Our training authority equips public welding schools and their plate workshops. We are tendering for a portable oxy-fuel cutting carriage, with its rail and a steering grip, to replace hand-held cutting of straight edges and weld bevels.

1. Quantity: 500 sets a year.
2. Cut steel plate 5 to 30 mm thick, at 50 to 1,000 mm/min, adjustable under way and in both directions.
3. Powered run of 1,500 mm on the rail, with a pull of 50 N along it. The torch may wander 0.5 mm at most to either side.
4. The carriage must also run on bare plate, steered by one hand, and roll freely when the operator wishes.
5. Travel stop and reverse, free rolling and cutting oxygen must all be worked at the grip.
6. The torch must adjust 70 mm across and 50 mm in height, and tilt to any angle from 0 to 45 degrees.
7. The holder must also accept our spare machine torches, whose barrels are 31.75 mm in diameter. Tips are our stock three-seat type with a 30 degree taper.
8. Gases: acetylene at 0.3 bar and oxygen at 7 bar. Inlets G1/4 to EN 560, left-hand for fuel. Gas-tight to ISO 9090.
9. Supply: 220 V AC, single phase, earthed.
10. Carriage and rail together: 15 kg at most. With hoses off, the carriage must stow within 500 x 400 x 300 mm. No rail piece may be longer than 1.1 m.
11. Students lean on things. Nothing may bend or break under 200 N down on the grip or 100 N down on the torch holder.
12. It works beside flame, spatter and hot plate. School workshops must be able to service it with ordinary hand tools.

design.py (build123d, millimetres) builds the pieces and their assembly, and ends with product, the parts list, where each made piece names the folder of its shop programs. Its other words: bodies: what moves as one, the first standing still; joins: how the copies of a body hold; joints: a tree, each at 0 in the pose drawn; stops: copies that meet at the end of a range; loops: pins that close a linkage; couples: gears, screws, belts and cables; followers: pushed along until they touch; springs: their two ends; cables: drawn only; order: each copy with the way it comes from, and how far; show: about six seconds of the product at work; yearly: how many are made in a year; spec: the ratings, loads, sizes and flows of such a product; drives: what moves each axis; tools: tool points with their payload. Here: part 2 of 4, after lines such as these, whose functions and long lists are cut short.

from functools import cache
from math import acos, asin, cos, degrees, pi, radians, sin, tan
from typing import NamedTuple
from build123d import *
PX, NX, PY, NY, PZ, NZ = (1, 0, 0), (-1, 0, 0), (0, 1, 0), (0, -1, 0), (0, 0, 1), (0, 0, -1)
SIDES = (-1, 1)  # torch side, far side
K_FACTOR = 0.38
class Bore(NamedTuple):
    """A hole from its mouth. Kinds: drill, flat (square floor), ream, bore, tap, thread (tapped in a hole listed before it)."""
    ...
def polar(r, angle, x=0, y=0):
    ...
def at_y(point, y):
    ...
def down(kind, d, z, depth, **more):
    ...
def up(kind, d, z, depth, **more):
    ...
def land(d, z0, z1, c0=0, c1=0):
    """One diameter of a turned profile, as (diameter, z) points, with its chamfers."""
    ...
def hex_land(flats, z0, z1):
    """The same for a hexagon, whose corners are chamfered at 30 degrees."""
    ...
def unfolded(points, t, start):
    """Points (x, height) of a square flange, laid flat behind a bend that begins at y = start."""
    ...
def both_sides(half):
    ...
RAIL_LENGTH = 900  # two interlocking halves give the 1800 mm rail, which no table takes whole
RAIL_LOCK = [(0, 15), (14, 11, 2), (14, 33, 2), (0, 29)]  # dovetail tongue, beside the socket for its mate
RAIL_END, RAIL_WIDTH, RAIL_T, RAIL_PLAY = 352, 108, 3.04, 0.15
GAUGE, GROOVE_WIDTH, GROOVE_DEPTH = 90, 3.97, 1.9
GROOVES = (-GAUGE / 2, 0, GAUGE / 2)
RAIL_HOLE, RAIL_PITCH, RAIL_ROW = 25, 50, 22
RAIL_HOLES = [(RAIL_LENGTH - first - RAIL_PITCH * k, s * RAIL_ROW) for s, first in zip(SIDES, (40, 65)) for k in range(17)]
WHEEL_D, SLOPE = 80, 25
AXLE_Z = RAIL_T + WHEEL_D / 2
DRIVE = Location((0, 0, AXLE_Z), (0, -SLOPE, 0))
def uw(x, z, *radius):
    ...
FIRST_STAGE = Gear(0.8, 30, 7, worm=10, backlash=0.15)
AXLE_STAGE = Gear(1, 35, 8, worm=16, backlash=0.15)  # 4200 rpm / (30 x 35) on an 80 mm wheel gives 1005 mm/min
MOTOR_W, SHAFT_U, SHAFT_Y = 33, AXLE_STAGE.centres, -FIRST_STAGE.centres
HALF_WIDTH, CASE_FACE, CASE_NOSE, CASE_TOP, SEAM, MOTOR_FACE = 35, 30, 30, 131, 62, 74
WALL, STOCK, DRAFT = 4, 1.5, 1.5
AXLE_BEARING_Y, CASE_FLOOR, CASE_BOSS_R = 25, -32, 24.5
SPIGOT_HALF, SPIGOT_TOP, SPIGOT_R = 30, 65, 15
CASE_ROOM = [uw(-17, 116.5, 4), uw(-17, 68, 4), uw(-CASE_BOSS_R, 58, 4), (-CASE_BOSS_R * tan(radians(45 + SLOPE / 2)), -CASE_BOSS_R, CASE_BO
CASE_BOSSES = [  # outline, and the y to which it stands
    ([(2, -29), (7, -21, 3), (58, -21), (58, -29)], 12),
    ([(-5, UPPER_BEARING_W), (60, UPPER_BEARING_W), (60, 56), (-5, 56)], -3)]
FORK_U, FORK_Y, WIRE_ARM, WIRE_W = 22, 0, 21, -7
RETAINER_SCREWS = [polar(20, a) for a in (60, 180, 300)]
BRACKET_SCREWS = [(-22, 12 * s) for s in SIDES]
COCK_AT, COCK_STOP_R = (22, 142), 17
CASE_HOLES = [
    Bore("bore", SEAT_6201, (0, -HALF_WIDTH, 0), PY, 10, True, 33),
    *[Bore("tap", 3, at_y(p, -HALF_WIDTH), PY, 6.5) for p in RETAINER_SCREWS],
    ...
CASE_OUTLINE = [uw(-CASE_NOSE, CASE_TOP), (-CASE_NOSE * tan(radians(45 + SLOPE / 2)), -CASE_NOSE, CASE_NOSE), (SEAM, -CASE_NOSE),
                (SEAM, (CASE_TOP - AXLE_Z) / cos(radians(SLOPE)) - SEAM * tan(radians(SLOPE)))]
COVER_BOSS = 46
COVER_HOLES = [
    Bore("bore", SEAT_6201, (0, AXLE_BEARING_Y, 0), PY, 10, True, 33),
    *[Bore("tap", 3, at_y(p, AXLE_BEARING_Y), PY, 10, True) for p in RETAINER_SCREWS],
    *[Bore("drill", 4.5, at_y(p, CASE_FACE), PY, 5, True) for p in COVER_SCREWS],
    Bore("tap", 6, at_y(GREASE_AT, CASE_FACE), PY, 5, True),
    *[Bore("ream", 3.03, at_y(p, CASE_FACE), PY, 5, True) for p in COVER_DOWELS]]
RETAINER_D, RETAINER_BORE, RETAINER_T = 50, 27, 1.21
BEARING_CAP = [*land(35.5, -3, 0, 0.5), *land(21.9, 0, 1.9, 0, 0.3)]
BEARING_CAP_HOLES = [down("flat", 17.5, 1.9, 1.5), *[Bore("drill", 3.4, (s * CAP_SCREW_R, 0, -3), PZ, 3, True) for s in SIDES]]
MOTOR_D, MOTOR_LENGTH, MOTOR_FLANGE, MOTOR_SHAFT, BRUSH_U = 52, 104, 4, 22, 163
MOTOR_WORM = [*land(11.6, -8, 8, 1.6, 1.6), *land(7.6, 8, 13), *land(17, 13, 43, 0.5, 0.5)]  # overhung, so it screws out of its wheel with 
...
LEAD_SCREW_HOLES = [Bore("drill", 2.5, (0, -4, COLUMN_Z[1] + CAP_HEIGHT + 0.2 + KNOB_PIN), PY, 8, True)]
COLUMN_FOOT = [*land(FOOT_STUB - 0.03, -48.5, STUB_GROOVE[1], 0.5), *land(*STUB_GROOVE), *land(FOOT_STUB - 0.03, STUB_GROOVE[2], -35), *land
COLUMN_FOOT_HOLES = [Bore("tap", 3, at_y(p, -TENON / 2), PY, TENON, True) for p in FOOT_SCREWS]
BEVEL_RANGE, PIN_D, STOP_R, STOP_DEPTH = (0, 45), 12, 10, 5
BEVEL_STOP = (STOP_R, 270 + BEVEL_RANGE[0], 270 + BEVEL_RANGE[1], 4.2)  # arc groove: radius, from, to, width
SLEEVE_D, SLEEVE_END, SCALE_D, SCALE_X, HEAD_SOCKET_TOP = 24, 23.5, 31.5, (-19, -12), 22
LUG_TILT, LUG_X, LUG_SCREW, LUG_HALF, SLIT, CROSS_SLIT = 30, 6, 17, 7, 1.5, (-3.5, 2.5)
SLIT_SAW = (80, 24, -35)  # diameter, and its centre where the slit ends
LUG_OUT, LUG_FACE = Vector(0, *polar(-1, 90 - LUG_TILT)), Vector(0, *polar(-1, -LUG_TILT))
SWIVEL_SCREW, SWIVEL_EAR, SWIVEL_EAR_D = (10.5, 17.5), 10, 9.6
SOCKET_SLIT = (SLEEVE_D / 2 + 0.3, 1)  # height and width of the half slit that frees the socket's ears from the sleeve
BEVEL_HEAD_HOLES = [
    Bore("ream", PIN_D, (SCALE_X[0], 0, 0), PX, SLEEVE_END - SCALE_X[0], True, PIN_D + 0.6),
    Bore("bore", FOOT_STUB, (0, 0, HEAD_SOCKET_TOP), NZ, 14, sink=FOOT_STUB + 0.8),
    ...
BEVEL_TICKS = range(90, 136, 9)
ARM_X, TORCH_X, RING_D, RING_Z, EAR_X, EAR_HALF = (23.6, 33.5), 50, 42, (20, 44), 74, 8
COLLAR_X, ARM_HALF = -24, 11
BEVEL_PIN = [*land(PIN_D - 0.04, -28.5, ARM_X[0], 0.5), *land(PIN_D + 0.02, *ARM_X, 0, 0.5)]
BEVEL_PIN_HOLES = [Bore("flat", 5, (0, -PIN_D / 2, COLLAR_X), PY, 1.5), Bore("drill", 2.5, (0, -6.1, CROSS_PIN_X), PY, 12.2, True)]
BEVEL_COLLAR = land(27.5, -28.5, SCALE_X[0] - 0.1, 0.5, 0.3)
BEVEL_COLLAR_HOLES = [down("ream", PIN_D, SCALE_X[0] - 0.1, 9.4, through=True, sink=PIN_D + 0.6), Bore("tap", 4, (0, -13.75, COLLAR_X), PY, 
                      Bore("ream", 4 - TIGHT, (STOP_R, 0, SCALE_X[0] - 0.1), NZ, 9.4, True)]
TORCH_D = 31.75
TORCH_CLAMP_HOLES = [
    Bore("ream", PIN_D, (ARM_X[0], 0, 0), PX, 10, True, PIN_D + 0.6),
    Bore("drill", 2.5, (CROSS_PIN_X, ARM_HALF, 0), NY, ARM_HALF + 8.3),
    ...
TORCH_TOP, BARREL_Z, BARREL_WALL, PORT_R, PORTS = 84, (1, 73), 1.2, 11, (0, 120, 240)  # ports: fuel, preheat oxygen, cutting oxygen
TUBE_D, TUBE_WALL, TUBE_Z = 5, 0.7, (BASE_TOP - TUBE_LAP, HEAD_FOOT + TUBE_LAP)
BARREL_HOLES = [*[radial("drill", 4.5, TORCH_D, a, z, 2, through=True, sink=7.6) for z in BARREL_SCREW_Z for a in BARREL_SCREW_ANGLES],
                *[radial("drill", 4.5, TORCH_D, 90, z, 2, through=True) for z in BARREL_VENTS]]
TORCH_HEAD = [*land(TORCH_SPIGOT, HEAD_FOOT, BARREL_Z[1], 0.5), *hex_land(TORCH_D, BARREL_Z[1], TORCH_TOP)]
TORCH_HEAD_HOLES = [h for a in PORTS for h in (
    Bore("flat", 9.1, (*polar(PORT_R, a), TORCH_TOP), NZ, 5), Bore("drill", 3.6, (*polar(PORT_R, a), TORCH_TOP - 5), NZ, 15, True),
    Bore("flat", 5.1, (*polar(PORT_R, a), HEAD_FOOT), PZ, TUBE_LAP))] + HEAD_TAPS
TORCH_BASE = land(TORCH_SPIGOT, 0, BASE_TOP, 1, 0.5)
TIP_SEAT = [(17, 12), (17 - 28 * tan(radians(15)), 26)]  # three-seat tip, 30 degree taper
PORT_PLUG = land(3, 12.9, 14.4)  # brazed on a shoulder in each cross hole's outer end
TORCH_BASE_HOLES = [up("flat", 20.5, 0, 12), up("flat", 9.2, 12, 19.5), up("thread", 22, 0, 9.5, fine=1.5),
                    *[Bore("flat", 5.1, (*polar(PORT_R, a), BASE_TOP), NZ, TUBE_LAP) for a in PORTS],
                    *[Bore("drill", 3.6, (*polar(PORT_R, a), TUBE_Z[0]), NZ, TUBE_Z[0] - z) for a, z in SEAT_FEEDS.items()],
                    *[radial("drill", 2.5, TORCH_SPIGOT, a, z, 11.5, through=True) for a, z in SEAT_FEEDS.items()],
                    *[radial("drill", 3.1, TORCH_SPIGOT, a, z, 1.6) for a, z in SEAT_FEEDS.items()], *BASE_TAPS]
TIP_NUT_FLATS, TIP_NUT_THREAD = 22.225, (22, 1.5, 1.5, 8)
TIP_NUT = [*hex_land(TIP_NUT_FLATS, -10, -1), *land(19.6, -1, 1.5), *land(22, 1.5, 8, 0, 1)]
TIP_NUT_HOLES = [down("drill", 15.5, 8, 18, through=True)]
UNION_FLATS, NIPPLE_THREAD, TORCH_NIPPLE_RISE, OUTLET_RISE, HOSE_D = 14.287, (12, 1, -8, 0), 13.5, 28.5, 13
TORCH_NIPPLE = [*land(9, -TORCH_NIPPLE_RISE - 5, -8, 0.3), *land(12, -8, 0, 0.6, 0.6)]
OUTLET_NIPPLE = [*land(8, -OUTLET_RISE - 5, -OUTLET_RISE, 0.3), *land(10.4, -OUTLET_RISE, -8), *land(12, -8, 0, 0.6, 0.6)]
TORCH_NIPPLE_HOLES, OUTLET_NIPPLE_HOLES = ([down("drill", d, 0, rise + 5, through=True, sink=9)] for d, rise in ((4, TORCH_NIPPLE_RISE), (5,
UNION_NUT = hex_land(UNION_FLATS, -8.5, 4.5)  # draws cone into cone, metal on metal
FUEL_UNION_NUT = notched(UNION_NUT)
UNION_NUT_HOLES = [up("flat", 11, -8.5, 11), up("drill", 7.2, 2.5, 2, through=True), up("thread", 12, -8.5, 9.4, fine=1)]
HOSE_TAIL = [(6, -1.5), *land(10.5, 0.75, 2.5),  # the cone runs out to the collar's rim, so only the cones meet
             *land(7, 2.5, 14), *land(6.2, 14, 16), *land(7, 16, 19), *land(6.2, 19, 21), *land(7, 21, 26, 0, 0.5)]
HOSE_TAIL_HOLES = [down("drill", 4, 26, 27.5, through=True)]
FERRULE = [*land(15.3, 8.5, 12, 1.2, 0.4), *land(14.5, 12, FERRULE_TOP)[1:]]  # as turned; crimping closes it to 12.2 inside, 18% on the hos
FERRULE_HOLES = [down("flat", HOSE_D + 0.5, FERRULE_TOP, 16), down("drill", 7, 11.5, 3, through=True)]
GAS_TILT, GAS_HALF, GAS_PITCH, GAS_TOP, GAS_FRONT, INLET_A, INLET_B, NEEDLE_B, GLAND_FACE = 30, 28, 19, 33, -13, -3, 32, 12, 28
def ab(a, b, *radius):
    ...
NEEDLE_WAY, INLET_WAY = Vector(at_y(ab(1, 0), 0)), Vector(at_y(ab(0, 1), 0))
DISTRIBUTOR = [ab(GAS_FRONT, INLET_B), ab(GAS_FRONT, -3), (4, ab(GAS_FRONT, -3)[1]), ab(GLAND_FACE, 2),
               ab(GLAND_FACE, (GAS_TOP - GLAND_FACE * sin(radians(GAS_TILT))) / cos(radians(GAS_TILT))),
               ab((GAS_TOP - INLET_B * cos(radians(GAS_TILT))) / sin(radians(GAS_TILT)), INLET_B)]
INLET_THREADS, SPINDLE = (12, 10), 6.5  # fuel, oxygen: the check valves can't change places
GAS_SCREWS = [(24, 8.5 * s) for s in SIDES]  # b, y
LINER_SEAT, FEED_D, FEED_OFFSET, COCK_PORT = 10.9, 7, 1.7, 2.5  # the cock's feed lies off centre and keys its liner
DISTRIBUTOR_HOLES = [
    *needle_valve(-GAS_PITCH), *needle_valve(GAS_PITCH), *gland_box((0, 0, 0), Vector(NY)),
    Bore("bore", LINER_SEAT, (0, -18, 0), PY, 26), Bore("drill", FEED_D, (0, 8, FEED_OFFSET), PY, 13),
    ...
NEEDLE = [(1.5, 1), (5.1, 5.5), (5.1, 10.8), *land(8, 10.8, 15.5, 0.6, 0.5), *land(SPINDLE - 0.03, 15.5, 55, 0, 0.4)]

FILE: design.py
NEEDLE_THREAD, NEEDLE_TURNS, VALVE_KNOB_A = (8, 1, 10.8, 15.5), 2.5, 42
NEEDLE_HOLES = [Bore("drill", 2, (0, -SPINDLE / 2, VALVE_KNOB_A + 3), PY, SPINDLE, True)]
VALVE_KNOB, VALVE_FLUTES, VALVE_FLUTE = [*land(11, 0, 6, 0.4), *land(23, 6, 14, 0.8, 0.8)], 8, (13.5, 3.3)
VALVE_KNOB_HOLES = [up("ream", SPINDLE, 0, 14, through=True), Bore("drill", 2, (0, -5.5, 3), PY, 11, True)]
PACKING, PACKING_HOLES = land(11, 18, 21.5), [down("ream", SPINDLE - 0.08, 21.5, 3.5, through=True)]  # grips its spindle
GLAND_THREAD = (12, 1, 21.5, 27.5)
GLAND = [*land(12, 21.5, 27.5, 0.6), *land(10.4, 27.5, 29), *hex_land(UNION_FLATS, 29, 34)]
GLAND_HOLES = [up("drill", SPINDLE + 0.1, 21.5, 12.5, through=True)]
COCK_LEVER_Y, LINK_T, COCK_FLATS, COCK_THREAD = -43, 2.66, 4, (5, 0.8, 44.8, 54)  # the thread runs out inside the lever, with no undercut; its nut takes 1.5 N m
COCK_D = 7.9  # plug and liner's bore: the liner closes on the plug as it is pressed into its seat
COCK = [*land(COCK_D, -5.9, 18, 0.6), *land(SPINDLE - 0.03, 18, -COCK_LEVER_Y), *land(COCK_THREAD[0], -COCK_LEVER_Y, COCK_THREAD[3], 0, 0.5)]
COCK_HOLES = [up("drill", 4.5, -5.9, 8), Bore("drill", COCK_PORT, (*polar(4, 90 - COCK_SWING), 0), (*polar(-1, 90 - COCK_SWING), 0), 3, True)]
LINER_LUG = (-11, -8)
COCK_LINER = land(LINER_SEAT + 0.04, LINER_LUG[0], 18)  # the gland squeezes it on to the plug; shut, 1.6 of it lies between the ports
COCK_LINER_HOLES = [down("flat", COCK_D, 18, 24), Bore("drill", 3.8, (0, FEED_OFFSET, LINER_LUG[0]), PZ, 5, True), Bore("drill", COCK_PORT, (0, 5.5, 0), NY, 2.5, True)]
COCK_STOP = (COCK_STOP_R, 270 - COCK_SWING, 270, 5.4)  # arc slot: radius, from, to, width
COCK_LEVER = [(7, -23.5, 5), (9.5, 27, 4.5), (-1, 28, 4.5), (-6, 4, 6), (-22, -3, 4), (-19, -17, 14), (-7, -23.5, 14)]
THUMB_BEND, THUMB_ARM = 9, 130
THUMB_LEVER = [(-2, 7, 7), (-22, -17.5, 5), (-14, -24.5, 5), (2.5, -5.5, 5), (36, -3, 4), (36, 26, 3), (20, 26, 3), (20, 7, 1.5)]  # its pad faces the thumb's push
PIVOT_FLATS, THUMB_THREAD = 9.525, (4, 0.7, -7, -1.2)
THUMB_PIVOT = [*land(4, -7, -1.2, 0.5), *land(3, -1.2, 0), *land(6, 0, 2.9), *hex_land(PIVOT_FLATS, 2.9, 6)]
ROD_D, ROD_Y, ROD_BEND, ROD_LEGS = 4, -37.3, 5, (13, 10.5)
ROD_LENGTH = (Vector(ROD_END) - Vector(ROD_START)).length
GAS_BASE, GAS_RIB_Y, GAS_PLATE = (-52, -14, 60, 8), (19, 23), 5  # from x, to x, width, thickness
GAS_BRACKET_HOLES = [*[Bore("drill", 5.5, (x - COCK_AT[0], y, CASE_TOP - COCK_AT[1]), PZ, GAS_BASE[3], True) for x, y in BRACKET_SCREWS],
                     *[Bore("drill", 4.5, at_y(ab(GAS_FRONT, b), y), tuple(-NEEDLE_WAY), GAS_PLATE, True) for b, y in GAS_SCREWS]]
G_QUARTER = (13.16, 1.337)  # G1/4 gas inlets, EN 560
TIE_AT, TIE_WAY, TIE_R = (222, -37, 187), (0.6, -0.25, -0.75), 7.6


# ================================================================ features
FROM_FOOT = (Align.CENTER, Align.CENTER, Align.MIN)


def side(y):
    """The side view's plane at y; it extrudes toward the torch side."""
    return Plane.XZ.offset(-y)


def place(at, way, x=None):
    return Plane(at, x_dir=x, z_dir=way).location


def outline(corners):
    """A face from corners (x, y) or (x, y, radius)."""
    points, ends, edges = [Vector(c[0], c[1]) for c in corners], [], []
    for k, corner in enumerate(corners):
        p = points[k]
        a, b = (points[k - 1] - p).normalized(), (points[(k + 1) % len(points)] - p).normalized()
        if len(corner) > 2:
            half = acos(a.dot(b)) / 2
            ends.append((p + a * (corner[2] / tan(half)), p + (a + b).normalized() * (corner[2] / sin(half) - corner[2]), p + b * (corner[2] / tan(half))))
        else:
            ends.append((p,))
    for before, here in zip([ends[-1], *ends], ends):
        if (before[-1] - here[0]).length > 1e-6:
            edges.append(Edge.make_line(before[-1], here[0]))
        if len(here) > 1:
            edges.append(Edge.make_three_point_arc(*here))
    face = Face(Wire(edges))
    return face if face.normal_at().Z > 0 else -face


def disc(d, x=0, y=0):
    return Face(Wire.make_circle(d / 2, Plane((x, y, 0))))


def oblong(x0, x1, y0, y1, *radius):
    return outline([(x0, y0, *radius), (x1, y0, *radius), (x1, y1, *radius), (x0, y1, *radius)])


def slot(a, b, width):
    """A round-ended slot between two centres."""
    run = Vector(b) - Vector(a)
    return Plane((*a, 0), x_dir=run, z_dir=PZ) * oblong(-width / 2, run.length + width / 2, -width / 2, width / 2, width / 2)


def arc_slot(r, start, end, width):
    with BuildSketch() as sketch:
        SlotArc(Edge.make_three_point_arc(*[polar(r, a) for a in (start, (start + end) / 2, end)]), width)
    return sketch.face()


def across(face, y0, y1, taper=0, mode=Mode.ADD):
    """Extrudes a side view from y0 to y1."""
    extrude(side(y0) * (face if y1 < y0 else -face), abs(y1 - y0), taper=taper, mode=mode)


def upright(face, z0, z1, mode=Mode.ADD):
    extrude(Plane.XY.offset(z0) * face, z1 - z0, mode=mode)


def lengthwise(face, x0, x1, mode=Mode.ADD):
    extrude(Plane.YZ.offset(x0) * face, x1 - x0, mode=mode)


def spun(profile):
    """The solid of a turned profile, about z."""
    points = [(0, profile[0][1]), *[(d / 2, z) for d, z in profile if d], (0, profile[-1][1])]
    return Solid.revolve(Plane.XZ * outline(points), 360, Axis.Z)


def drill(holes):
    """Cuts holes; threads stand at their major diameter."""
    for h in holes:
        lead = (h.sink - h.d) / 2 if h.sink else 0
        profile = [*([(h.sink, 0)] if lead else []), (h.d, lead), (h.d, h.depth)]
        if not h.through and h.kind in ("tap", "ream"):
            d, more = (h.d - h.pitch, 2 * h.pitch) if h.kind == "tap" else (round(h.d, 1) - 0.2, 1)
            profile += [(d, h.depth), (d, h.depth + more)]
        if not h.through and h.kind in ("tap", "ream", "drill"):
            profile.append((0, profile[-1][1] + 0.3 * profile[-1][0]))
        add(place(h.at, h.way) * spun(profile), mode=Mode.SUBTRACT)


def hexagon(flats):
    return outline([polar(flats / 2 / cos(radians(30)), 60 * k) for k in range(6)])


def turned(profile, holes=(), flats=0):
    """A turned piece with its holes, from round or hexagon bar."""
    with BuildPart() as piece:
        add(spun(profile))
        if flats:
            upright(hexagon(flats), profile[0][1], profile[-1][1], Mode.INTERSECT)
        drill(holes)
    return piece.part


def sleeve(d, bore, z0, z1):
    with BuildPart() as piece:
        with BuildSketch(Plane.XY.offset(z0)):
            Circle(d / 2)
            Circle(bore / 2, mode=Mode.SUBTRACT)
        extrude(amount=z1 - z0)
    return piece.part


def flutes(flute, count):
    return [disc(2 * flute[1], *polar(flute[0], 360 * (k + 0.5) / count)) for k in range(count)]


def fluted(profile, holes, flute, count):
    with BuildPart() as knob:
        add(turned(profile, holes))
        extrude(flutes(flute, count), profile[-1][1], mode=Mode.SUBTRACT)
    return knob.part


def pierced(face, holes=(), cuts=()):
    """A flat blank less round holes (x, y, d) and other cut-outs."""
    with BuildSketch() as sketch:
        add(face)
        for cut in [*[disc(d, x, y) for x, y, d in holes], *cuts]:
            add(cut, mode=Mode.SUBTRACT)
    return sketch.face()


def plate(flat, t):
    with BuildPart() as piece:
        extrude(flat, t, dir=PZ)
    return piece.part


def folded(flat, t, starts, way=1):
    """A blank whose flanges beyond each y in starts are bent square, up or down, on a radius of one thickness."""
    allowance, far = pi / 2 * (1 + K_FACTOR) * t, 200
    with BuildPart() as piece:
        add(blank := plate(flat, t))
        for start, x0, x1 in starts:
            s = 1 if start > 0 else -1
            hinge = Axis((0, start, 2 * t if way > 0 else -t), (s * way, 0, 0))
            zone = (blank & plate(oblong(x0, x1, start, start + s * allowance), t)).bounding_box()
            flange = blank & plate(oblong(x0, x1, start + s * allowance, s * far), t)
            upright(oblong(x0, x1, start, s * far), 0, t, Mode.SUBTRACT)
            revolve(side(start) * oblong(zone.min.X, zone.max.X, 0, t), hinge, 90)
            add(flange.moved(Pos(0, -s * allowance, 0)).rotate(hinge, 90))
    return piece.part


def toothed(gear):
    """The toothed rim about z = 0, with a tooth on +x."""
    pressure = radians(20)
    r, root, tip = gear.d / 2, gear.d / 2 - 1.25 * gear.module, gear.tip / 2
    base = r * cos(pressure)

    def half(radius):
        angle = acos(min(base / radius, 1))
        return degrees((gear.lead / 2 - gear.backlash) / gear.d + tan(pressure) - pressure - tan(angle) + angle)

    foot, edges = max(base, root), []
    for k in range(gear.teeth):
        a, step = 360 * k / gear.teeth, 360 / gear.teeth
        for s in SIDES:
            edges.append(Edge.make_three_point_arc(*[polar(q, a + s * half(q)) for q in (foot, r, tip)]))
            if foot > root:
                edges.append(Edge.make_line(polar(root, a + s * half(root)), polar(foot, a + s * half(foot))))
        edges.append(Edge.make_three_point_arc(*[polar(tip, a + s * half(tip)) for s in (-1, 0, 1)]))
        edges.append(Edge.make_three_point_arc(*[polar(root, a + b) for b in (half(root), step / 2, step - half(root))]))
    twist = degrees(gear.width * tan(radians(gear.helix)) / r)
    face = Pos(0, 0, -gear.width / 2) * Rot(0, 0, -twist / 2) * Face(Wire(edges))
    if twist:
        return Solid.extrude_linear_with_rotation(face, (0, 0, -gear.width / 2), (0, 0, gear.width), twist)
    return Solid.extrude(face, (0, 0, gear.width))


def rack_gap(gear, line, middle, play=0):
    """The gap between two teeth of a rack or worm, as (height, along) corners."""
    ends = [(line + h, gear.lead / 4 + play / 2 + h * tan(radians(20))) for h in (-1.25 * gear.module, 1.2 * gear.module)]
    return [(h, middle + w) for h, w in both_sides(ends)]


def worm(profile, holes, gear):
    """A turned shaft with a right-hand worm about z = 0, whose groove faces +x there."""
    half = max(z for d, z in profile if d == gear.worm + 2 * gear.module)
    turns = int(half / gear.lead) + 2
    with BuildPart() as groove:
        with BuildLine():
            path = Helix(gear.lead, gear.lead, gear.worm / 2)
        sweep(Plane.XZ * outline(rack_gap(gear, gear.worm / 2, 0)), path, is_frenet=True)
    with BuildPart() as shaft:
        add(Rot(0, 0, 90) * spun(profile))
        for k in range(-turns, turns):
            add(Pos(0, 0, k * gear.lead) * groove.part, mode=Mode.SUBTRACT)
        drill(holes)
    return shaft.part


def clutch_gaps():
    """The gaps between the clutch's teeth, which stand up from their mid-plane z = 0."""
    inner, outer, high = CLUTCH_BORE / 2 - 0.3, CLUTCH_D / 2 + 0.3, CLUTCH_CREST + 0.05
    with BuildPart() as gap:
        loft([Plane.YZ.offset(r) * outline([(0, -CLUTCH_SLOPE * r), *[(s * (high + CLUTCH_SLOPE * r) * tan(radians(CLUTCH_ANGLE / 2)), high) for s in SIDES]]) for r in (inner, outer)], ruled=True)
    return [Rot(0, 0, 360 * k / CLUTCH_TEETH) * gap.part for k in range(CLUTCH_TEETH)]


def section(half, bottom, top, top_r, bottom_r, wall=0):
    """A casting's rounded section, drafted both ways from the parting at y = 0."""
    half, bottom, top = half - wall, bottom + wall, top - wall
    lean, upper, lower = half * tan(radians(DRAFT)), top_r - wall, max(bottom_r - wall, 3)
    return outline([(0, bottom), (half, bottom + lean, lower), (half, top - lean, upper), (0, top), (-half, top - lean, upper), (-half, bottom + lean, lower)])


def lofted(rows, plane, wall=0):
    with BuildPart() as piece:
        loft([plane.offset(row[0]) * section(*row[1:], wall) for row in rows])
    return piece.part


def slab(corners, half, edge):
    """A side view drafted both ways from y = 0, with rounded edges."""
    with BuildPart() as piece:
        across(outline(corners), 0, -half, DRAFT)
        if edge:
            fillet(piece.edges().group_by(Axis.Y)[0], edge)
        mirror(about=Plane.XZ)
    return piece.part


# ================================================================ rail
def rail_flat():
    socket = [(x + RAIL_PLAY * bool(x), y + RAIL_PLAY * (1 if y > RAIL_ROW else -1), *r) for x, y, *r in RAIL_LOCK]
    tongue = [(-x, -y, *r) for x, y, *r in RAIL_LOCK]
    rim = outline([*both_sides([(0, -RAIL_WIDTH / 2), (RAIL_LENGTH, -RAIL_WIDTH / 2, 2)]), *reversed(socket), *tongue]).outer_wire()
    return Face(rim, [disc(RAIL_HOLE, *p).outer_wire() for p in RAIL_HOLES])


def make_rail():
    with BuildPart() as rail:
        extrude(rail_flat(), RAIL_T, dir=PZ)
        for y in GROOVES:
            lengthwise(oblong(y - GROOVE_WIDTH / 2, y + GROOVE_WIDTH / 2, RAIL_T - GROOVE_DEPTH, RAIL_T), 0, RAIL_LENGTH, Mode.SUBTRACT)
    return rail.part


# ================================================================ gear case and drive
def spigot_face(play=0):
    half, top = SPIGOT_HALF - play, SPIGOT_TOP - play
    return outline([(-half, play, 7), (half, play, 7), (half, top, SPIGOT_R - play), (-half, top, SPIGOT_R - play)])


@cache
def case_room():
    with BuildPart() as room:
        across(outline(CASE_ROOM), CASE_FACE + STOCK, CASE_FLOOR, 1)
        across(disc(2 * CASE_BOSS_R + 2), CASE_FLOOR, -AXLE_BEARING_Y, DRAFT, Mode.SUBTRACT)
        for corners, y in CASE_BOSSES:
            across(outline(corners), CASE_FLOOR, y, 1, Mode.SUBTRACT)
    return room.part


@cache
def case_skin():
    """The gear case's outside as cast, parted at its open face."""
    grown = STOCK + 1.2
    nose, rear, top = CASE_NOSE + grown, SEAM + grown, SPIGOT_TOP + grown
    crest = (CASE_TOP + grown - AXLE_Z - top * cos(radians(SLOPE))) / sin(radians(SLOPE))
    corners = [uw(-nose, CASE_TOP + grown, 3), (-nose * tan(radians(45 + SLOPE / 2)), -nose, nose + 1), (rear, -nose, 3), (rear, -grown, 3),
               (MOTOR_FACE + grown, -grown, 3), (MOTOR_FACE + grown, top, 3), (crest, top)]
    with BuildPart() as skin:
        across(outline(corners), CASE_FACE + STOCK, -HALF_WIDTH - STOCK, 1)
    return skin.part


def make_gear_case():
    with BuildPart() as case:
        across(outline([c[:2] for c in CASE_OUTLINE]), CASE_FACE, -HALF_WIDTH)
        lengthwise(spigot_face(0.1), SEAM, MOTOR_FACE)
        add(case_skin(), mode=Mode.INTERSECT)
        add(case_room(), mode=Mode.SUBTRACT)
        drill(CASE_HOLES)
    return case.part


def make_gear_cover():
    with BuildPart() as cover:
        across(outline(CASE_OUTLINE), CASE_FACE, HALF_WIDTH)
        across(disc(COVER_BOSS), AXLE_BEARING_Y, CASE_FACE)
        drill(COVER_HOLES)
    return cover.part


def bearing_cover_flat():
    return pierced(disc(RETAINER_D), [(0, 0, RETAINER_BORE), *[(*p, 3.4) for p in RETAINER_SCREWS]])


def make_bearing_cover():
    return plate(bearing_cover_flat(), RETAINER_T)


def make_bearing_cap():
    return turned(BEARING_CAP, BEARING_CAP_HOLES)


def make_motor_worm():
    return worm(MOTOR_WORM, MOTOR_WORM_HOLES, FIRST_STAGE)


def make_worm_shaft():
    return worm(WORM_SHAFT, WORM_SHAFT_HOLES, AXLE_STAGE)


def geared(profile, holes, gear):
    """A turned blank with teeth cut in its largest diameter."""
    with BuildPart() as wheel:
        add(spun([(gear.d - 4.5 * gear.module if d == gear.tip else d, z) for d, z in profile]))
        add(toothed(gear))
        drill(holes)
    return wheel.part


def make_first_worm_wheel():
    return geared(FIRST_WHEEL, FIRST_WHEEL_HOLES, FIRST_STAGE)


def make_axle_worm_wheel():
    with BuildPart() as wheel:
        add(geared(AXLE_WHEEL, AXLE_WHEEL_HOLES, AXLE_STAGE))
        add([Pos(0, 0, CLUTCH_Z) * gap for gap in clutch_gaps()], mode=Mode.SUBTRACT)
    return wheel.part


def make_axle():
    with BuildPart() as axle:
        add(turned(AXLE, AXLE_HOLES))
        for middle, length, floor in AXLE_KEYWAYS:
            lengthwise(oblong(-KEY / 2, KEY / 2, middle - length / 2, middle + length / 2, KEY / 2), floor, 8, Mode.SUBTRACT)
    return axle.part


def make_clutch_collar():
    with BuildPart() as collar:
        add(turned(COLLAR, COLLAR_HOLES))
        add([Rot(180, 0, 180 / CLUTCH_TEETH) * gap for gap in clutch_gaps()], mode=Mode.SUBTRACT)
        upright(oblong(0, COLLAR_KEYWAY, -KEY / 2 - 0.03, KEY / 2 + 0.03), COLLAR[0][1], COLLAR[-1][1], Mode.SUBTRACT)
    return collar.part


def coil(spring):
    return sleeve(spring["outer"], spring["outer"] - 2 * spring["wire"], 0, spring["fitted_length"])


def make_clutch_spring():
    return coil(CLUTCH_SPRING)


def make_spring_seat():
    return turned(SPRING_SEAT, SPRING_SEAT_HOLES)


def clutch_fork_flat():
    return pierced(outline(CLUTCH_FORK), [(WIRE_ARM, -WIRE_W, 2.7)])


def make_clutch_fork():
    with BuildPart() as fork:
        add(folded(clutch_fork_flat(), FORK_T, [(s * FORK_BEND, -30, 30) for s in SIDES]))
        drill(CLUTCH_FORK_HOLES)
    return fork.part


def keyed_wheel(profile):
    with BuildPart() as wheel:
        add(turned(profile, WHEEL_HOLES))
        upright(oblong(0, WHEEL_KEYWAY, -KEY / 2, KEY / 2), HALF_WIDTH, WHEEL_OUT, Mode.SUBTRACT)
    return wheel.part


def make_guide_wheel():
    return keyed_wheel(GUIDE_WHEEL)


def make_plain_wheel():
    return keyed_wheel(PLAIN_WHEEL)


def make_wheel_disc():
    return turned(DISC, DISC_HOLES)


def caster_fork_flat():
    return pierced(outline(CASTER_FORK), [(0, 0, STEM_SPIGOT), *both_sides(unfolded([CASTER_EYE], CASTER_T, CASTER_BEND))])


def make_caster_fork():
    with BuildPart() as fork:
        add(folded(caster_fork_flat(), CASTER_T, [(s * CASTER_BEND, -30, 30) for s in SIDES]))
        drill(CASTER_FORK_HOLES)
    return fork.part


def stem_flat():
    middle = CASTER_LOCK_Z - CASTER_TOP
    return Plane.YZ.offset(STEM_FLAT) * oblong(-8, 8, middle - 3.4, middle + 3.4)


def make_caster_stem():
    with BuildPart() as stem:
        add(spun(CASTER_STEM))
        extrude(stem_flat(), 2, mode=Mode.SUBTRACT)
    return stem.part


def make_caster_roller():
    return turned(ROLLER, ROLLER_HOLES)


def make_roller_pin():
    return turned(ROLLER_PIN)


# ================================================================ body and handle
def level_w(u, z):
    """The w at which a line across the body at u reaches the height z."""
    return (z - AXLE_Z - u * sin(radians(SLOPE))) / cos(radians(SLOPE))


def wedge_outline(front, rear, heel, bottom, top, radius):
    heel_w = (rear * cos(radians(SLOPE)) - heel) / sin(radians(SLOPE))
    return [(front, top), (front, level_w(front, bottom)), uw(heel, bottom), (rear, heel_w, radius), (rear, top)]

@cache
def body_skin():
    """The body's outside as cast, parted at y = 0."""
    front, rear, floor, x, r = SEAM - STOCK - 1, NECK_U + STOCK + 1, BELLY - STOCK - 1, CASTER_X, CASTER_BOSS_R
    with BuildPart() as heel:
        upright(outline(both_sides([(WEDGE_REAR - 12, 27), (WEDGE_REAR + 3, r, 14), (x + r, r, r)])), floor - 5, CASTER_BOSS_TOP)
        fillet(heel.edges().group_by(Axis.Z)[-1], 3)
        lengthwise(disc(12, 0, CASTER_LOCK_Z), x, x + r + 5)
    with BuildPart() as skin:
        add(slab(wedge_outline(front - 20, DIAL_FACE, WEDGE_REAR, floor - 20, 14, 15), WEDGE_HALF, 8))
        lengthwise(section(*BARREL[0][1:]), front - 5, BARREL[0][0])
        add(lofted(BARREL, Plane.YZ))
        add(DRIVE.inverse() * heel.part)
        add(slab([(front, 90), (front, level_w(front, floor)), uw(300, floor), (300, -20), (rear, -20), (rear, 90)], 50, 0), mode=Mode.INTERSECT)
        for s in SIDES:
            boss = [(BRUSH_BOSS + 7, HALF_WIDTH - 0.5), (BRUSH_BOSS + 2.5, HALF_WIDTH + 0.8), (BRUSH_BOSS + 0.6, HALF_WIDTH + 2.5), (BRUSH_BOSS, BRUSH_BOSS_Y - 0.6), (BRUSH_BOSS - 1.2, BRUSH_BOSS_Y)]
            add(place((BRUSH_U, 0, MOTOR_W), (0, s, 0)) * spun([(BRUSH_BOSS + 7.5, HALF_WIDTH - 3), *boss]))
        across(disc(22, *uw(*SHIELD_BOSS_AT)), 1 - WEDGE_HALF, -SHIELD_PAD - STOCK, 5)
    return skin.part


@cache
def body_room():
    """The body's core, with prints through the mouth, the neck and the belly."""
    mouth = MOTOR_FACE - 1
    with BuildPart() as room:
        lengthwise(section(*BARREL[0][1:], WALL), mouth, BARREL[0][0])
        add(lofted(BARREL[:4], Plane.YZ, WALL))
        wedge = wedge_outline(SEAM + WALL, DIAL_FACE - WALL - 0.3, WEDGE_REAR - WALL, BELLY + 7, 8, 10)
        add(slab([(mouth, 8), (mouth, -3, 1), (SEAM + WALL, -3), *wedge[1:]], WEDGE_HALF - WALL, 3))
        lengthwise(disc(30, 0, DIAL_W), DIAL_FACE - 10, DIAL_FACE - WALL)  # flat seat for the potentiometer
        lengthwise(section(SPIGOT_HALF, 0, SPIGOT_TOP, SPIGOT_R, 8, STOCK), SEAM - 25, mouth)
        lengthwise(disc(NECK_D - 2 * STOCK, 0, NECK_W), BARREL[3][0] - 1, NECK_U + 25)
        add(DRIVE.inverse() * slab([(90, BELLY - 20), (182, BELLY - 20), (182, BELLY + 12), (90, BELLY + 12)], 26, 3))
    return room.part


def body_vents():
    return [oblong(u - width / 2, u + width / 2, w0, w1, width / 2) for u, w0, w1, width in VENTS]


def make_body():
    with BuildPart() as body:
        add(body_skin())
        add(body_room(), mode=Mode.SUBTRACT)
        across(outline([(SEAM, 90), (SEAM, level_w(SEAM, BELLY)), uw(300, BELLY), (300, -20), (NECK_U, -20), (NECK_U, 90)]), -50, 50, mode=Mode.INTERSECT)
        lengthwise(spigot_face(), SEAM, MOTOR_FACE + 1, Mode.SUBTRACT)
        for s in SIDES:
            for vent in body_vents():
                across(vent, s * 26, s * 40, mode=Mode.SUBTRACT)
        drill(BODY_HOLES + NAME_HOLES)
    return body.part


def bottom_plate_flat():
    return pierced(outline(BOTTOM_PLATE), [*[(*p, 4.5) for p in PLATE_SCREWS], *[(BOARD_X + x, y, 4.2) for x, y in BOARD_HOLES]])


def make_bottom_plate():
    return plate(bottom_plate_flat(), BOTTOM_T)


def make_name_plate():
    with BuildPart() as name:
        start, inward = on_shoulder(0, NAME_PLATE_ARC[0])
        edge = Plane(start, x_dir=PX, z_dir=Vector(inward).cross(Vector(PX))) * oblong(*NAME_PLATE_U, 0, NAME_PLATE_T)
        revolve(edge, Axis((0, *SHOULDER_AT), NX), NAME_PLATE_ARC[1] - NAME_PLATE_ARC[0])
        drill([Bore("drill", 3.4, *on_shoulder(u, a, 1), 2, True) for u, a in NAME_SCREWS])
    return name.part


def dial_ticks():
    return [(polar(19, a), polar(24, a)) for a in DIAL_TICKS]


def make_speed_dial():
    with BuildPart() as dial:
        add(fluted(DIAL, DIAL_HOLES, DIAL_FLUTE, DIAL_RIBS))
        for tick in dial_ticks():
            upright(slot(*tick, TICK_WIDTH), DIAL[-1][1] - TICK_DEPTH, DIAL[-1][1], Mode.SUBTRACT)
    return dial.part


def make_control_board():
    return plate(pierced(oblong(-BOARD_SIZE[0] / 2, BOARD_SIZE[0] / 2, -BOARD_SIZE[1] / 2, BOARD_SIZE[1] / 2),
                         [*[(*p, 3.2) for p in BOARD_HOLES], *[(*p, 3) for p in BOARD_PEGS]]), BOARD_T)


@cache
def handle_skin():
    """Head and grip as cast, parted at y = 0."""

    def behind(u):
        return slab([(u, -10), (270, -10), (270, 80), (u, 80)], 40, 0)

    with BuildPart() as grip:
        add(lofted(GRIP_ROWS, GRIP))
        fillet(grip.faces().sort_by(Axis(GRIP.origin, GRIP.z_dir))[-1].edges(), 3)
        add(GRIP.location * Rot(0, 0, 90) * slab([(-40, -130), (40, -130), (40, -0.1), (-40, -0.1)], 30, 0), mode=Mode.INTERSECT)  # draft on the end
    with BuildPart() as skin:
        add(slab(HEAD, HEAD_HALF, HEAD_EDGE))
        add(behind(NECK_U - STOCK - 0.7), mode=Mode.INTERSECT)
        lengthwise(disc(NECK_D + 2 * STOCK, 0, NECK_W), NECK_U - 20, NECK_U)
        add(behind(NECK_U - HANDLE_SPIGOT - STOCK - 0.7), mode=Mode.INTERSECT)
        add(grip.part)
        add(Pos(SOCKET_U, 0, 0) * spun([(37, SOCKET_W - 6), (34, SOCKET_W + STOCK), (0, SOCKET_W + 2)]))
        across(disc(13, *uw(*THUMB_AT)), 2 - HEAD_HALF, THUMB_Y - STOCK, 5)
    return skin.part


@cache
def handle_room():
    """The handle's core, with prints through the throat and the grip's end."""
    with BuildPart() as room:
        add(slab([(NECK_U + 3, 8, 6), (240, 8, 7), (251.5, 36, 16), (245, 59, 7), (NECK_U + 3, 59, 6)], HEAD_HALF - WALL, 5))
        add(lofted([*GRIP_ROWS[:-1], (-15, *GRIP_ROWS[-1][1:])], GRIP, WALL))
        lengthwise(disc(HANDLE_THROAT, 0, NECK_W), NECK_U - 35, NECK_U + 10)
        extrude(GRIP.offset(-20) * disc(GRIP_CAP_D - 2 * STOCK), 45)
    return room.part


def chequer():
    """The grooves on the grip's cheeks, as lines in the side view."""
    ends = [((a, CHEQUER_ACROSS[0]), (a, CHEQUER_ACROSS[-1])) for a in CHEQUER_ALONG] + [((CHEQUER_ALONG[0] - 2, c), (CHEQUER_ALONG[-1] + 2, c)) for c in CHEQUER_ACROSS]
    return [[tuple(GRIP.from_local_coords((0, c, a)))[::2] for a, c in line] for line in ends]


def head_vents():
    return [oblong(u0, u1, w - width / 2, w + width / 2, width / 2) for w, u0, u1, width in HEAD_VENTS]


def make_handle():
    with BuildSketch() as grooves:
        add([slot(*line, CHEQUER_WIDTH) for line in chequer()])
    with BuildPart() as handle:
        add(handle_skin())
        add(handle_room(), mode=Mode.SUBTRACT)
        lengthwise(pierced(disc(100, 0, NECK_W), [(0, NECK_W, NECK_D - 0.1)]), NECK_U - 20, NECK_U, Mode.SUBTRACT)
        lengthwise(disc(100, 0, NECK_W), NECK_U - 20, NECK_U - HANDLE_SPIGOT, Mode.SUBTRACT)
        extrude(LEVER_SLOT * Pos(0, 0, SLOT_ROOF) * slot((0, 0), (SLOT_LENGTH, 0), SLOT_WIDTH), -30, mode=Mode.SUBTRACT)
        for s in SIDES:
            across(grooves.face(), s * (GRIP_ROWS[0][1] - CHEQUER_DEPTH), s * HEAD_HALF, mode=Mode.SUBTRACT)
            for vent in head_vents():
                across(vent, s * 20, s * 30, mode=Mode.SUBTRACT)
        drill(HANDLE_HOLES)
    return handle.part


def make_grip_cap():
    return turned(GRIP_CAP, GRIP_CAP_HOLES)


def make_clutch_lever():
    with BuildPart() as lever:
        upright(outline(CLUTCH_LEVER), 0, LEVER_T)
        drill(CLUTCH_LEVER_HOLES)
    return lever.part


# ================================================================ heat shield
def heat_shield_flat():
    return pierced(outline(SHIELD), [*SHIELD_HOLES, (0, AXLE_Z, SHIELD_GAP)])


def make_heat_shield():
    return plate(heat_shield_flat(), SHIELD_T)


def shield_backing_flat():
    return pierced(outline(BACKING), SHIELD_HOLES)


def make_shield_backing():
    with BuildPart() as backing:
        add(folded(shield_backing_flat(), BACKING_T, [(TAB_BEND, -30, 0)], way=-1))
        drill(BACKING_HOLES)
    return backing.part


def make_shield_boss():
    return turned(SHIELD_BOSS, SHIELD_BOSS_HOLES)


def make_boss_post():
    return turned(BOSS_POST, BOSS_POST_HOLES)


def make_screw_post():
    return turned(SCREW_POST, SCREW_POST_HOLES)


def lug_plan():
    x, y, r = *TRIM_AT, LUG_D / 2
    return outline([(x - r, -HALF_WIDTH), (x - r, y - r, r), (x + r, y - r, r), (x + r, -HALF_WIDTH)])


def make_trim_lug():
    with BuildPart() as lug:
        across(oblong(*LUG_PLATE[:4], 2), -HALF_WIDTH, -HALF_WIDTH - LUG_PLATE[4])
        upright(lug_plan(), *LUG_Z)
        drill(LUG_HOLES)
    return lug.part


def make_trim_screw():
    return turned(TRIM_SCREW)


def make_trim_spring():
    return coil(TRIM_SPRING)


# ================================================================ cross slide
@cache
def cross_housing_casting():
    face, width, height = HOUSING_FLANGE
    d, near, far = HOUSING_TUBE
    with BuildPart() as nose:
        upright(outline([(0, near + 0.5), (0, near + 21), (-25, near + 21, 8), (-25, near + 0.5, 3.5)]), -14, 9)
        fillet(nose.edges().filter_by(Plane.XY), 3)
    with BuildPart() as housing:
        add(place((0, 0, 0), PY, PX) * spun(land(d, near, far, 1.5, 1.5)))
        lengthwise(oblong(-width / 2, width / 2, -height / 2, height / 2, 6), face, HOUSING_BACK + 1)
        lengthwise(oblong(near + 2, -width / 2 + 6, -24, 6, 5), face, HOUSING_BACK - 1)  # cheek over the wheel
        lengthwise(oblong(near + 3, width / 2 - 2, -4, 4, 2), 0, face)  # web
        upright(disc(PINION_BOSS[0], PINION_X), PINION_BOSS[1], PINION_BOSS[2] + 1)
        lengthwise(disc(11, GUIDE_Y), -17, 0)
        add(nose.part)
    return housing.part


def make_cross_housing():
    with BuildPart() as housing:
        add(cross_housing_casting())
        across(oblong(-40, HOUSING_BACK, -40, PINION_BOSS[2]), -60, 60, mode=Mode.INTERSECT)
        drill(HOUSING_HOLES)
    return housing.part


def bar_flat():
    return Rot(0, 0, LEAD_ANGLE + 180) * (Plane.YZ.offset(BAR_FLAT) * oblong(-9, 9, CROSS_BAR[0][1] - 2, BAR_FLAT_END))


def make_cross_bar():
    with BuildPart() as bar:
        add(turned(CROSS_BAR, CROSS_BAR_HOLES))
        extrude(bar_flat(), 2, mode=Mode.SUBTRACT)
        across(oblong(RACK_LINE + PINION.module, BAR_D, BAR_SHOULDER, CROSS_BAR[-1][1]), -BAR_D, BAR_D, mode=Mode.SUBTRACT)
        extrude([side(BAR_D) * outline(rack_gap(PINION, RACK_LINE, (k + 0.5) * PINION.lead)) for k in RACK_TEETH], 2 * BAR_D, mode=Mode.SUBTRACT)
        lengthwise(slot((0, GUIDE_GROOVE[0]), (0, GUIDE_GROOVE[1]), GUIDE_GROOVE[2]), -BAR_D, -GUIDE_FLOOR, Mode.SUBTRACT)
    return bar.part


def make_guide_bolt():
    return turned(GUIDE_BOLT, flats=GUIDE_FLATS)


def make_lock_pad():
    return turned(LOCK_PAD)


def make_cross_pinion():
    return geared(PINION_SHAFT, PINION_HOLES, PINION)


def make_hexagon_cap():
    return turned(HEX_CAP, HEX_CAP_HOLES, CAP_FLATS)


def make_slide_knob():
    with BuildPart() as knob:
        add(fluted(KNOB, KNOB_HOLES, KNOB_FLUTE, KNOB_FLUTES))
        with BuildSketch(Plane.XY.offset(RAY_FLOOR)), PolarLocations(sum(KNOB_RAY) / 2, KNOB_RAYS):
            SlotCenterToCenter(KNOB_RAY[1] - KNOB_RAY[0], RAY_WIDTH)
        extrude(amount=2, mode=Mode.SUBTRACT)
    return knob.part


def make_counterweight():
    return turned(COUNTERWEIGHT, WEIGHT_HOLES)


# ================================================================ height slide and bevel joint
def dovetail(play=0, back=COLUMN_BACK):
    """The column's dovetail in plan, or its way."""
    slope = 1 / tan(radians(DOVETAIL_ANGLE))
    half = [(DOVETAIL_HALF + play + (y - COLUMN_BACK) * slope, y) for y in (COLUMN_BACK - DOVETAIL_DEPTH, back)]
    return outline([*half, *[(-x, y) for x, y in reversed(half)]])


def nut_pocket():
    return oblong(-POCKET_HALF, POCKET_HALF, COLUMN_Z[0] - 8, POCKET_TOP, POCKET_R)


def column_front():
    with BuildSketch() as front:
        add([oblong(-COLUMN_HALF, COLUMN_HALF, *COLUMN_Z), *[disc(FOOT_EAR, *p) for p in FOOT_SCREWS]])
        fillet([v for v in front.vertices() if abs(abs(v.X) - COLUMN_HALF) < 0.01 and COLUMN_Z[0] + 1 < v.Y < 0], EAR_BLEND)
    return front.face()


def make_column():
    front = column_front()
    with BuildPart() as column:
        across(front, COLUMN_BACK - DOVETAIL_DEPTH, -COLUMN_HALF)
        upright(dovetail(), *COLUMN_Z)
        across(nut_pocket(), POCKET_FRONT, COLUMN_BACK, mode=Mode.SUBTRACT)
        lengthwise(oblong(-TENON / 2, TENON / 2, COLUMN_Z[0], TENON_TOP), -2 * COLUMN_HALF, 2 * COLUMN_HALF, Mode.SUBTRACT)
        drill(COLUMN_HOLES)
    return column.part


def make_slide_bracket():
    with BuildPart() as bracket:
        across(outline(SLIDE_BRACKET), COLUMN_BACK - DOVETAIL_DEPTH + 0.3, BRACKET_BACK)
        upright(dovetail(SLIDE_PLAY, WAY_FLOOR), -20, 50, Mode.SUBTRACT)
        drill(SLIDE_BRACKET_HOLES)
    return bracket.part


def gib_flat():
    wide, high = NUT_WIDTH / 2 + 0.15, NUT_HEIGHT / 2 + 0.15
    return pierced(oblong(-GIB_HALF, GIB_HALF, *GIB_Z, 2), cuts=[oblong(-wide, wide, NUT_Z - high, NUT_Z + high, 0.8)])


def make_gib():
    return plate(gib_flat(), GIB_T)


def make_lead_nut():
    with BuildPart() as nut:
        add(spun(LEAD_NUT))
        upright(oblong(-NUT_WIDTH / 2, NUT_WIDTH / 2, -NUT_HEIGHT / 2, NUT_HEIGHT / 2), LEAD_NUT[0][1], LEAD_NUT[-1][1], Mode.INTERSECT)
        drill(LEAD_NUT_HOLES)
    return nut.part


def make_lead_screw():
    return turned(LEAD_SCREW, LEAD_SCREW_HOLES)


def make_column_foot():
    with BuildPart() as foot:
        add(spun(COLUMN_FOOT))
        for s in SIDES:
            upright(oblong(-15, 15, s * (TENON / 2 - 0.02), s * 15), COLUMN_Z[0], TENON_TOP, Mode.SUBTRACT)
        upright(oblong(-POCKET_HALF, POCKET_HALF, -15, 15), COLUMN_Z[0], TENON_TOP, Mode.SUBTRACT)
        drill(COLUMN_FOOT_HOLES)
    return foot.part


def lug_plane(offset):
    """The plane of the bevel clamp's lug: x along the pin, y from the lug toward the pin."""
    return Plane(LUG_FACE * offset, x_dir=PX, z_dir=LUG_FACE)


def lug_back():
    end = -LUG_SCREW - LUG_HALF
    return lug_plane(-LUG_HALF) * outline([(LUG_X - LUG_HALF, 0), (LUG_X - LUG_HALF, end, LUG_HALF), (LUG_X + LUG_HALF, end, LUG_HALF), (LUG_X + LUG_HALF, 0)])


@cache
def bevel_head_casting():
    with BuildPart() as head:
        add(place((0, 0, 0), PX, PY) * spun([*land(SCALE_D, SCALE_X[0] - 1, SCALE_X[1], 0, 0.8), *land(SLEEVE_D, SCALE_X[1], SLEEVE_END + 1)]))
        upright(disc(SLEEVE_D - 0.6), 0, HEAD_SOCKET_TOP + 1)
        across(disc(SWIVEL_EAR_D, *SWIVEL_SCREW), -SWIVEL_EAR, SWIVEL_EAR)
        extrude(lug_back(), 2 * LUG_HALF)
    return head.part


def bevel_ticks():
    return [(polar(14.2, a), polar(16.5, a)) for a in BEVEL_TICKS]


def make_bevel_head():
    with BuildPart() as head:
        add(bevel_head_casting())
        across(oblong(SCALE_X[0], SLEEVE_END, -40, HEAD_SOCKET_TOP), -40, 40, mode=Mode.INTERSECT)
        drill(BEVEL_HEAD_HOLES)
        extrude(lug_plane(-SLIT / 2) * disc(*SLIT_SAW), SLIT, mode=Mode.SUBTRACT)
        extrude(lug_plane(-20) * oblong(CROSS_SLIT[0] - CROSS_SLIT[1] / 2, CROSS_SLIT[0] + CROSS_SLIT[1] / 2, -30, 0), 40, mode=Mode.SUBTRACT)
        across(oblong(0, 30, SOCKET_SLIT[0], 30), -SLIT / 2, SLIT / 2, mode=Mode.SUBTRACT)
        upright(oblong(0, 30, -20, 20), SOCKET_SLIT[0], sum(SOCKET_SLIT), Mode.SUBTRACT)
        lengthwise(arc_slot(*BEVEL_STOP), SCALE_X[0], SCALE_X[0] + STOP_DEPTH, Mode.SUBTRACT)
        for tick in bevel_ticks():
            lengthwise(slot(*tick, TICK_WIDTH), SCALE_X[0], SCALE_X[0] + TICK_DEPTH, Mode.SUBTRACT)
    return head.part


def make_bevel_pin():
    return turned(BEVEL_PIN, BEVEL_PIN_HOLES)


def collar_index():
    """The line on the collar's rim that the bevel scale is read against, as its two ends."""
    return [(2 * TICK_DEPTH - BEVEL_COLLAR[1][0] / 2, 0, z) for z in (SCALE_X[0] - 4, SCALE_X[0] + 1)]


def make_bevel_collar():
    with BuildPart() as collar:
        add(turned(BEVEL_COLLAR, BEVEL_COLLAR_HOLES))
        a, b = collar_index()
        lengthwise(slot(a[1:], b[1:], TICK_WIDTH), a[0] - 1, a[0], Mode.SUBTRACT)
    return collar.part


@cache
def torch_clamp_casting():
    back, tip, (low, high) = ARM_X[0] - 1, EAR_X + 10, RING_Z
    with BuildSketch() as plan:
        add([disc(RING_D, TORCH_X), oblong(back, TORCH_X, -ARM_HALF, ARM_HALF), oblong(TORCH_X, tip + 1, -EAR_HALF, EAR_HALF)])
        fillet(plan.vertices().filter_by_position(Axis.X, back + 1, tip), 4)
    with BuildPart() as clamp:
        upright(plan.face(), low, high)
        across(outline([(back, low), (tip, low, (high - low) / 2), (tip, high, (high - low) / 2), (back, high)]), -30, 30, mode=Mode.INTERSECT)
        fillet(clamp.edges().filter_by(Axis.Y, reverse=True).filter_by(Axis.Z, reverse=True), 1.5)
        lengthwise(outline([(-ARM_HALF, -ARM_HALF, ARM_HALF), (ARM_HALF, -ARM_HALF, ARM_HALF), (ARM_HALF, low + 3), (-ARM_HALF, low + 3)]), back, ARM_X[1])
    return clamp.part


def make_torch_clamp():
    with BuildPart() as clamp:
        add(torch_clamp_casting())
        lengthwise(oblong(-20, 20, -20, 50), ARM_X[0] - 2, ARM_X[0], Mode.SUBTRACT)
        drill(TORCH_CLAMP_HOLES)
        across(oblong(TORCH_X, 100, 0, 50), -SLIT / 2, SLIT / 2, mode=Mode.SUBTRACT)
    return clamp.part


# ================================================================ torch and hose unions
def make_torch_head():
    return turned(TORCH_HEAD, TORCH_HEAD_HOLES, TORCH_D)


def make_torch_barrel():
    with BuildPart() as barrel:
        add(sleeve(TORCH_D, TORCH_D - 2 * BARREL_WALL, *BARREL_Z))
        drill(BARREL_HOLES)
    return barrel.part


def make_torch_tube():
    return sleeve(TUBE_D, TUBE_D - 2 * TUBE_WALL, *TUBE_Z)


def make_torch_base():
    with BuildPart() as base:
        add(turned(TORCH_BASE, TORCH_BASE_HOLES))
        add(spun(TIP_SEAT), mode=Mode.SUBTRACT)
    return base.part


def make_port_plug():
    return turned(PORT_PLUG)


def make_tip_nut():
    return turned(TIP_NUT, TIP_NUT_HOLES, TIP_NUT_FLATS)

def make_torch_nipple():
    return turned(TORCH_NIPPLE, TORCH_NIPPLE_HOLES)


def make_outlet_nipple():
    return turned(OUTLET_NIPPLE, OUTLET_NIPPLE_HOLES)


def make_union_nut():
    return turned(UNION_NUT, UNION_NUT_HOLES, UNION_FLATS)


def make_fuel_torch_nipple():
    return make_torch_nipple()


def make_fuel_outlet_nipple():
    return make_outlet_nipple()


def make_fuel_union_nut():
    return turned(FUEL_UNION_NUT, UNION_NUT_HOLES, UNION_FLATS)


def make_hose_tail():
    return turned(HOSE_TAIL, HOSE_TAIL_HOLES)


def make_ferrule():
    return turned(FERRULE, FERRULE_HOLES)


# ================================================================ distributor and cutting-oxygen control
def make_distributor():
    with BuildPart() as block:
        across(outline(DISTRIBUTOR), -GAS_HALF, GAS_HALF)
        drill(DISTRIBUTOR_HOLES)
    return block.part


@cache
def gas_bracket_casting():
    x0, x1, width, t = GAS_BASE
    floor, back = CASE_TOP - COCK_AT[1], GAS_FRONT - GAS_PLATE
    with BuildPart() as bracket:
        upright(oblong(x0, x1, -width / 2, width / 2, 4), floor - 1, floor + t)
        fillet(bracket.edges().group_by(Axis.Z)[-1], 2)
        across(outline([ab(back, 1), ab(GAS_FRONT + 1, -2), ab(GAS_FRONT + 1, 30), ab(back, 30, 2)]), -GAS_RIB_Y[1], GAS_RIB_Y[1])
        for s in SIDES:
            across(outline([(x0 + 3, floor + t - 1), ab(back + 1, 5), ab(back + 1, 28), ab(back, 28)]), s * GAS_RIB_Y[0], s * GAS_RIB_Y[1])
    return bracket.part


def make_gas_bracket():
    with BuildPart() as bracket:
        add(gas_bracket_casting())
        upright(oblong(-60, 0, -40, 40), -20, CASE_TOP - COCK_AT[1], Mode.SUBTRACT)
        across(outline([ab(GAS_FRONT, -10), ab(0, -10), ab(0, 40), ab(GAS_FRONT, 40)]), -40, 40, mode=Mode.SUBTRACT)
        drill(GAS_BRACKET_HOLES)
    return bracket.part


def make_valve_needle():
    return turned(NEEDLE, NEEDLE_HOLES)


def make_valve_knob():
    return fluted(VALVE_KNOB, VALVE_KNOB_HOLES, VALVE_FLUTE, VALVE_FLUTES)


def make_packing():
    return turned(PACKING, PACKING_HOLES)


def make_gland_nut():
    return turned(GLAND, GLAND_HOLES, UNION_FLATS)


def make_oxygen_cock():
    with BuildPart() as cock:
        add(turned(COCK, COCK_HOLES))
        for s in SIDES:
            upright(oblong(s * COCK_FLATS / 2, s * 5, -5, 5), -COCK_LEVER_Y, COCK[-1][1], Mode.SUBTRACT)
    return cock.part


def liner_lug():
    return disc(FEED_D - 0.1, 0, FEED_OFFSET)


def make_cock_liner():
    with BuildPart() as liner:
        add(turned(COCK_LINER, COCK_LINER_HOLES))
        upright(pierced(disc(2 * LINER_SEAT), cuts=[liner_lug()]), *LINER_LUG, Mode.SUBTRACT)
    return liner.part


def cock_lever_flat():
    eye = (disc(COCK_THREAD[0] + 0.15) & oblong(-COCK_FLATS / 2 - 0.05, COCK_FLATS / 2 + 0.05, -4, 4)).face()
    return pierced(outline(COCK_LEVER), [(*polar(LEVER_R, 90 - LEVER_LEAN), ROD_D + 0.25)], [eye, arc_slot(*COCK_STOP)])


def make_cock_lever():
    return plate(cock_lever_flat(), LINK_T)


def thumb_lever_flat():
    return pierced(outline(THUMB_LEVER), [(0, 0, 6.2), (*polar(LEVER_R, -THUMB_ARM), ROD_D + 0.25)])


def make_thumb_lever():
    return folded(thumb_lever_flat(), LINK_T, [(THUMB_BEND, 10, 40)], way=-1)


def make_thumb_pivot():
    return turned(THUMB_PIVOT, flats=PIVOT_FLATS)


def make_control_rod():
    with BuildPart() as rod:
        with BuildLine() as path:
            FilletPolyline((0, -ROD_LEGS[0]), (0, 0), (ROD_LENGTH, 0), (ROD_LENGTH, ROD_LEGS[1]), radius=ROD_BEND)
        sweep(side(-ROD_LEGS[0]) * disc(ROD_D), path.wire())
    return rod.part


# ================================================================ bought parts
WASHER_T, LOCK_WASHER_T = 1, 1.2  # ISO 7089 M5, DIN 7980 M4
SCREW_NIPPLE_D, ADJUSTER_OUT = 7, 17  # the clutch cable's fittings
PAN_HEADS = {3: (5.6, 2.4), 4: (8, 3.1)}  # ISO 7045
SOCKET_HEADS = {4: (7, 3), 5: (8.5, 4)}  # ISO 4762: diameter, key
HEX_HEADS = {4: (7, 2.8, 3.2), 5: (8, 3.5, 4.7), 6: (10, 4, 5.2), 10: (16, 6.4, 8.4)}  # ISO 4017 and 4032: flats, head, nut


def make_pan_screw(d, length):
    head, high = PAN_HEADS[d]
    with BuildPart() as screw:
        add(spun([*land(d, -length, 0, 0.12 * d), *land(head, 0, high)]))
        fillet(screw.edges().group_by(Axis.Z)[-1], 0.55 * high)
        with BuildSketch(Plane.XY.offset(high)):
            Rectangle(0.55 * head, 0.2 * d)
            Rectangle(0.2 * d, 0.55 * head)
        extrude(amount=-0.55 * high, mode=Mode.SUBTRACT)
    return screw.part


def socketed(profile, key, depth):
    with BuildPart() as screw:
        add(spun(profile))
        upright(hexagon(key), profile[-1][1] - depth, profile[-1][1], Mode.SUBTRACT)
    return screw.part


def make_socket_screw(d, length):
    return socketed([*land(d, -length, 0, 0.12 * d), *land(SOCKET_HEADS[d][0], 0, d, 0, 0.1 * d)], SOCKET_HEADS[d][1], 0.55 * d)


def make_countersunk_screw(d, length):
    return socketed([*land(d, -length, -0.62 * d, 0.1 * d), (2.24 * d, 0)], (d + 1) / 2, 0.44 * d)


def make_set_screw(d, length):
    return socketed(land(d, -length, 0, 0.12 * d), d / 2, d / 2)


def make_hexagon_bolt(d, length):
    flats, high, _ = HEX_HEADS[d]
    return turned([*land(d, -length, 0, min(0.12 * d, 0.6)), *hex_land(flats, 0, high)], flats=flats)


def make_nut(d):
    flats, _, high = HEX_HEADS[d]
    return turned(hex_land(flats, 0, high), [up("drill", d, 0, high, through=True)], flats)


def make_lock_nut():
    return turned([*hex_land(8, 0, 4.7), *land(7.5, 4.7, 6.2, 0, 0.5)], [up("drill", 5, 0, 6.2, through=True)], 8)


def make_clinch_nut():
    return turned([*land(5.4, -0.9, 0), *land(7.9, 0, 2)], [up("drill", 4, -0.9, 2.9, through=True)])


def make_panel_nut(d, flats):
    return turned(hex_land(flats, 0, 2), [up("drill", d, 0, 2, through=True)], flats)


def make_wing_screw(length):
    with BuildPart() as screw:
        add(spun([*land(6, -length, 0, 0.6), (10.5, 0), (9.5, 15), (7, 17)]))
        for s in SIDES:
            across(outline([(0, 9), (s * 6, 9), (s * 15, 13, 4.5), (s * 12, 25, 4.5), (s * 3, 21, 4), (0, 14)]), -1, 1)
    return screw.part


def make_grease_nipple():
    return turned([*land(6, -5.5, 0, 0.6), *hex_land(7, 0, 3), (6, 3), *land(4.9, 4.4, 5.8), *land(6.5, 6.8, 7.9), (3.2, 10.5)], [up("flat", 2.5, -5.5, 8.5), down("flat", 2, 10.5, 0.5)], 7)


def make_cable_adjuster():
    profile = [*land(5, -8, ADJUSTER_OUT - 9, 0.5), *hex_land(7, ADJUSTER_OUT - 9, ADJUSTER_OUT)]
    return turned(profile, [down("flat", 4.2, ADJUSTER_OUT, 6), up("flat", 2.2, -8, ADJUSTER_OUT + 8)], 7)


def make_screw_nipple():
    return turned(land(SCREW_NIPPLE_D, -3.5, 5.5, 0.4, 0.4), [down("flat", 4, 5.5, 6.3), Bore("flat", 1.8, (-4, 0, 0), PX, 8)])


def make_dowel(d, length):
    return turned(land(d, 0, length, 0.1 * d, 0.1 * d))
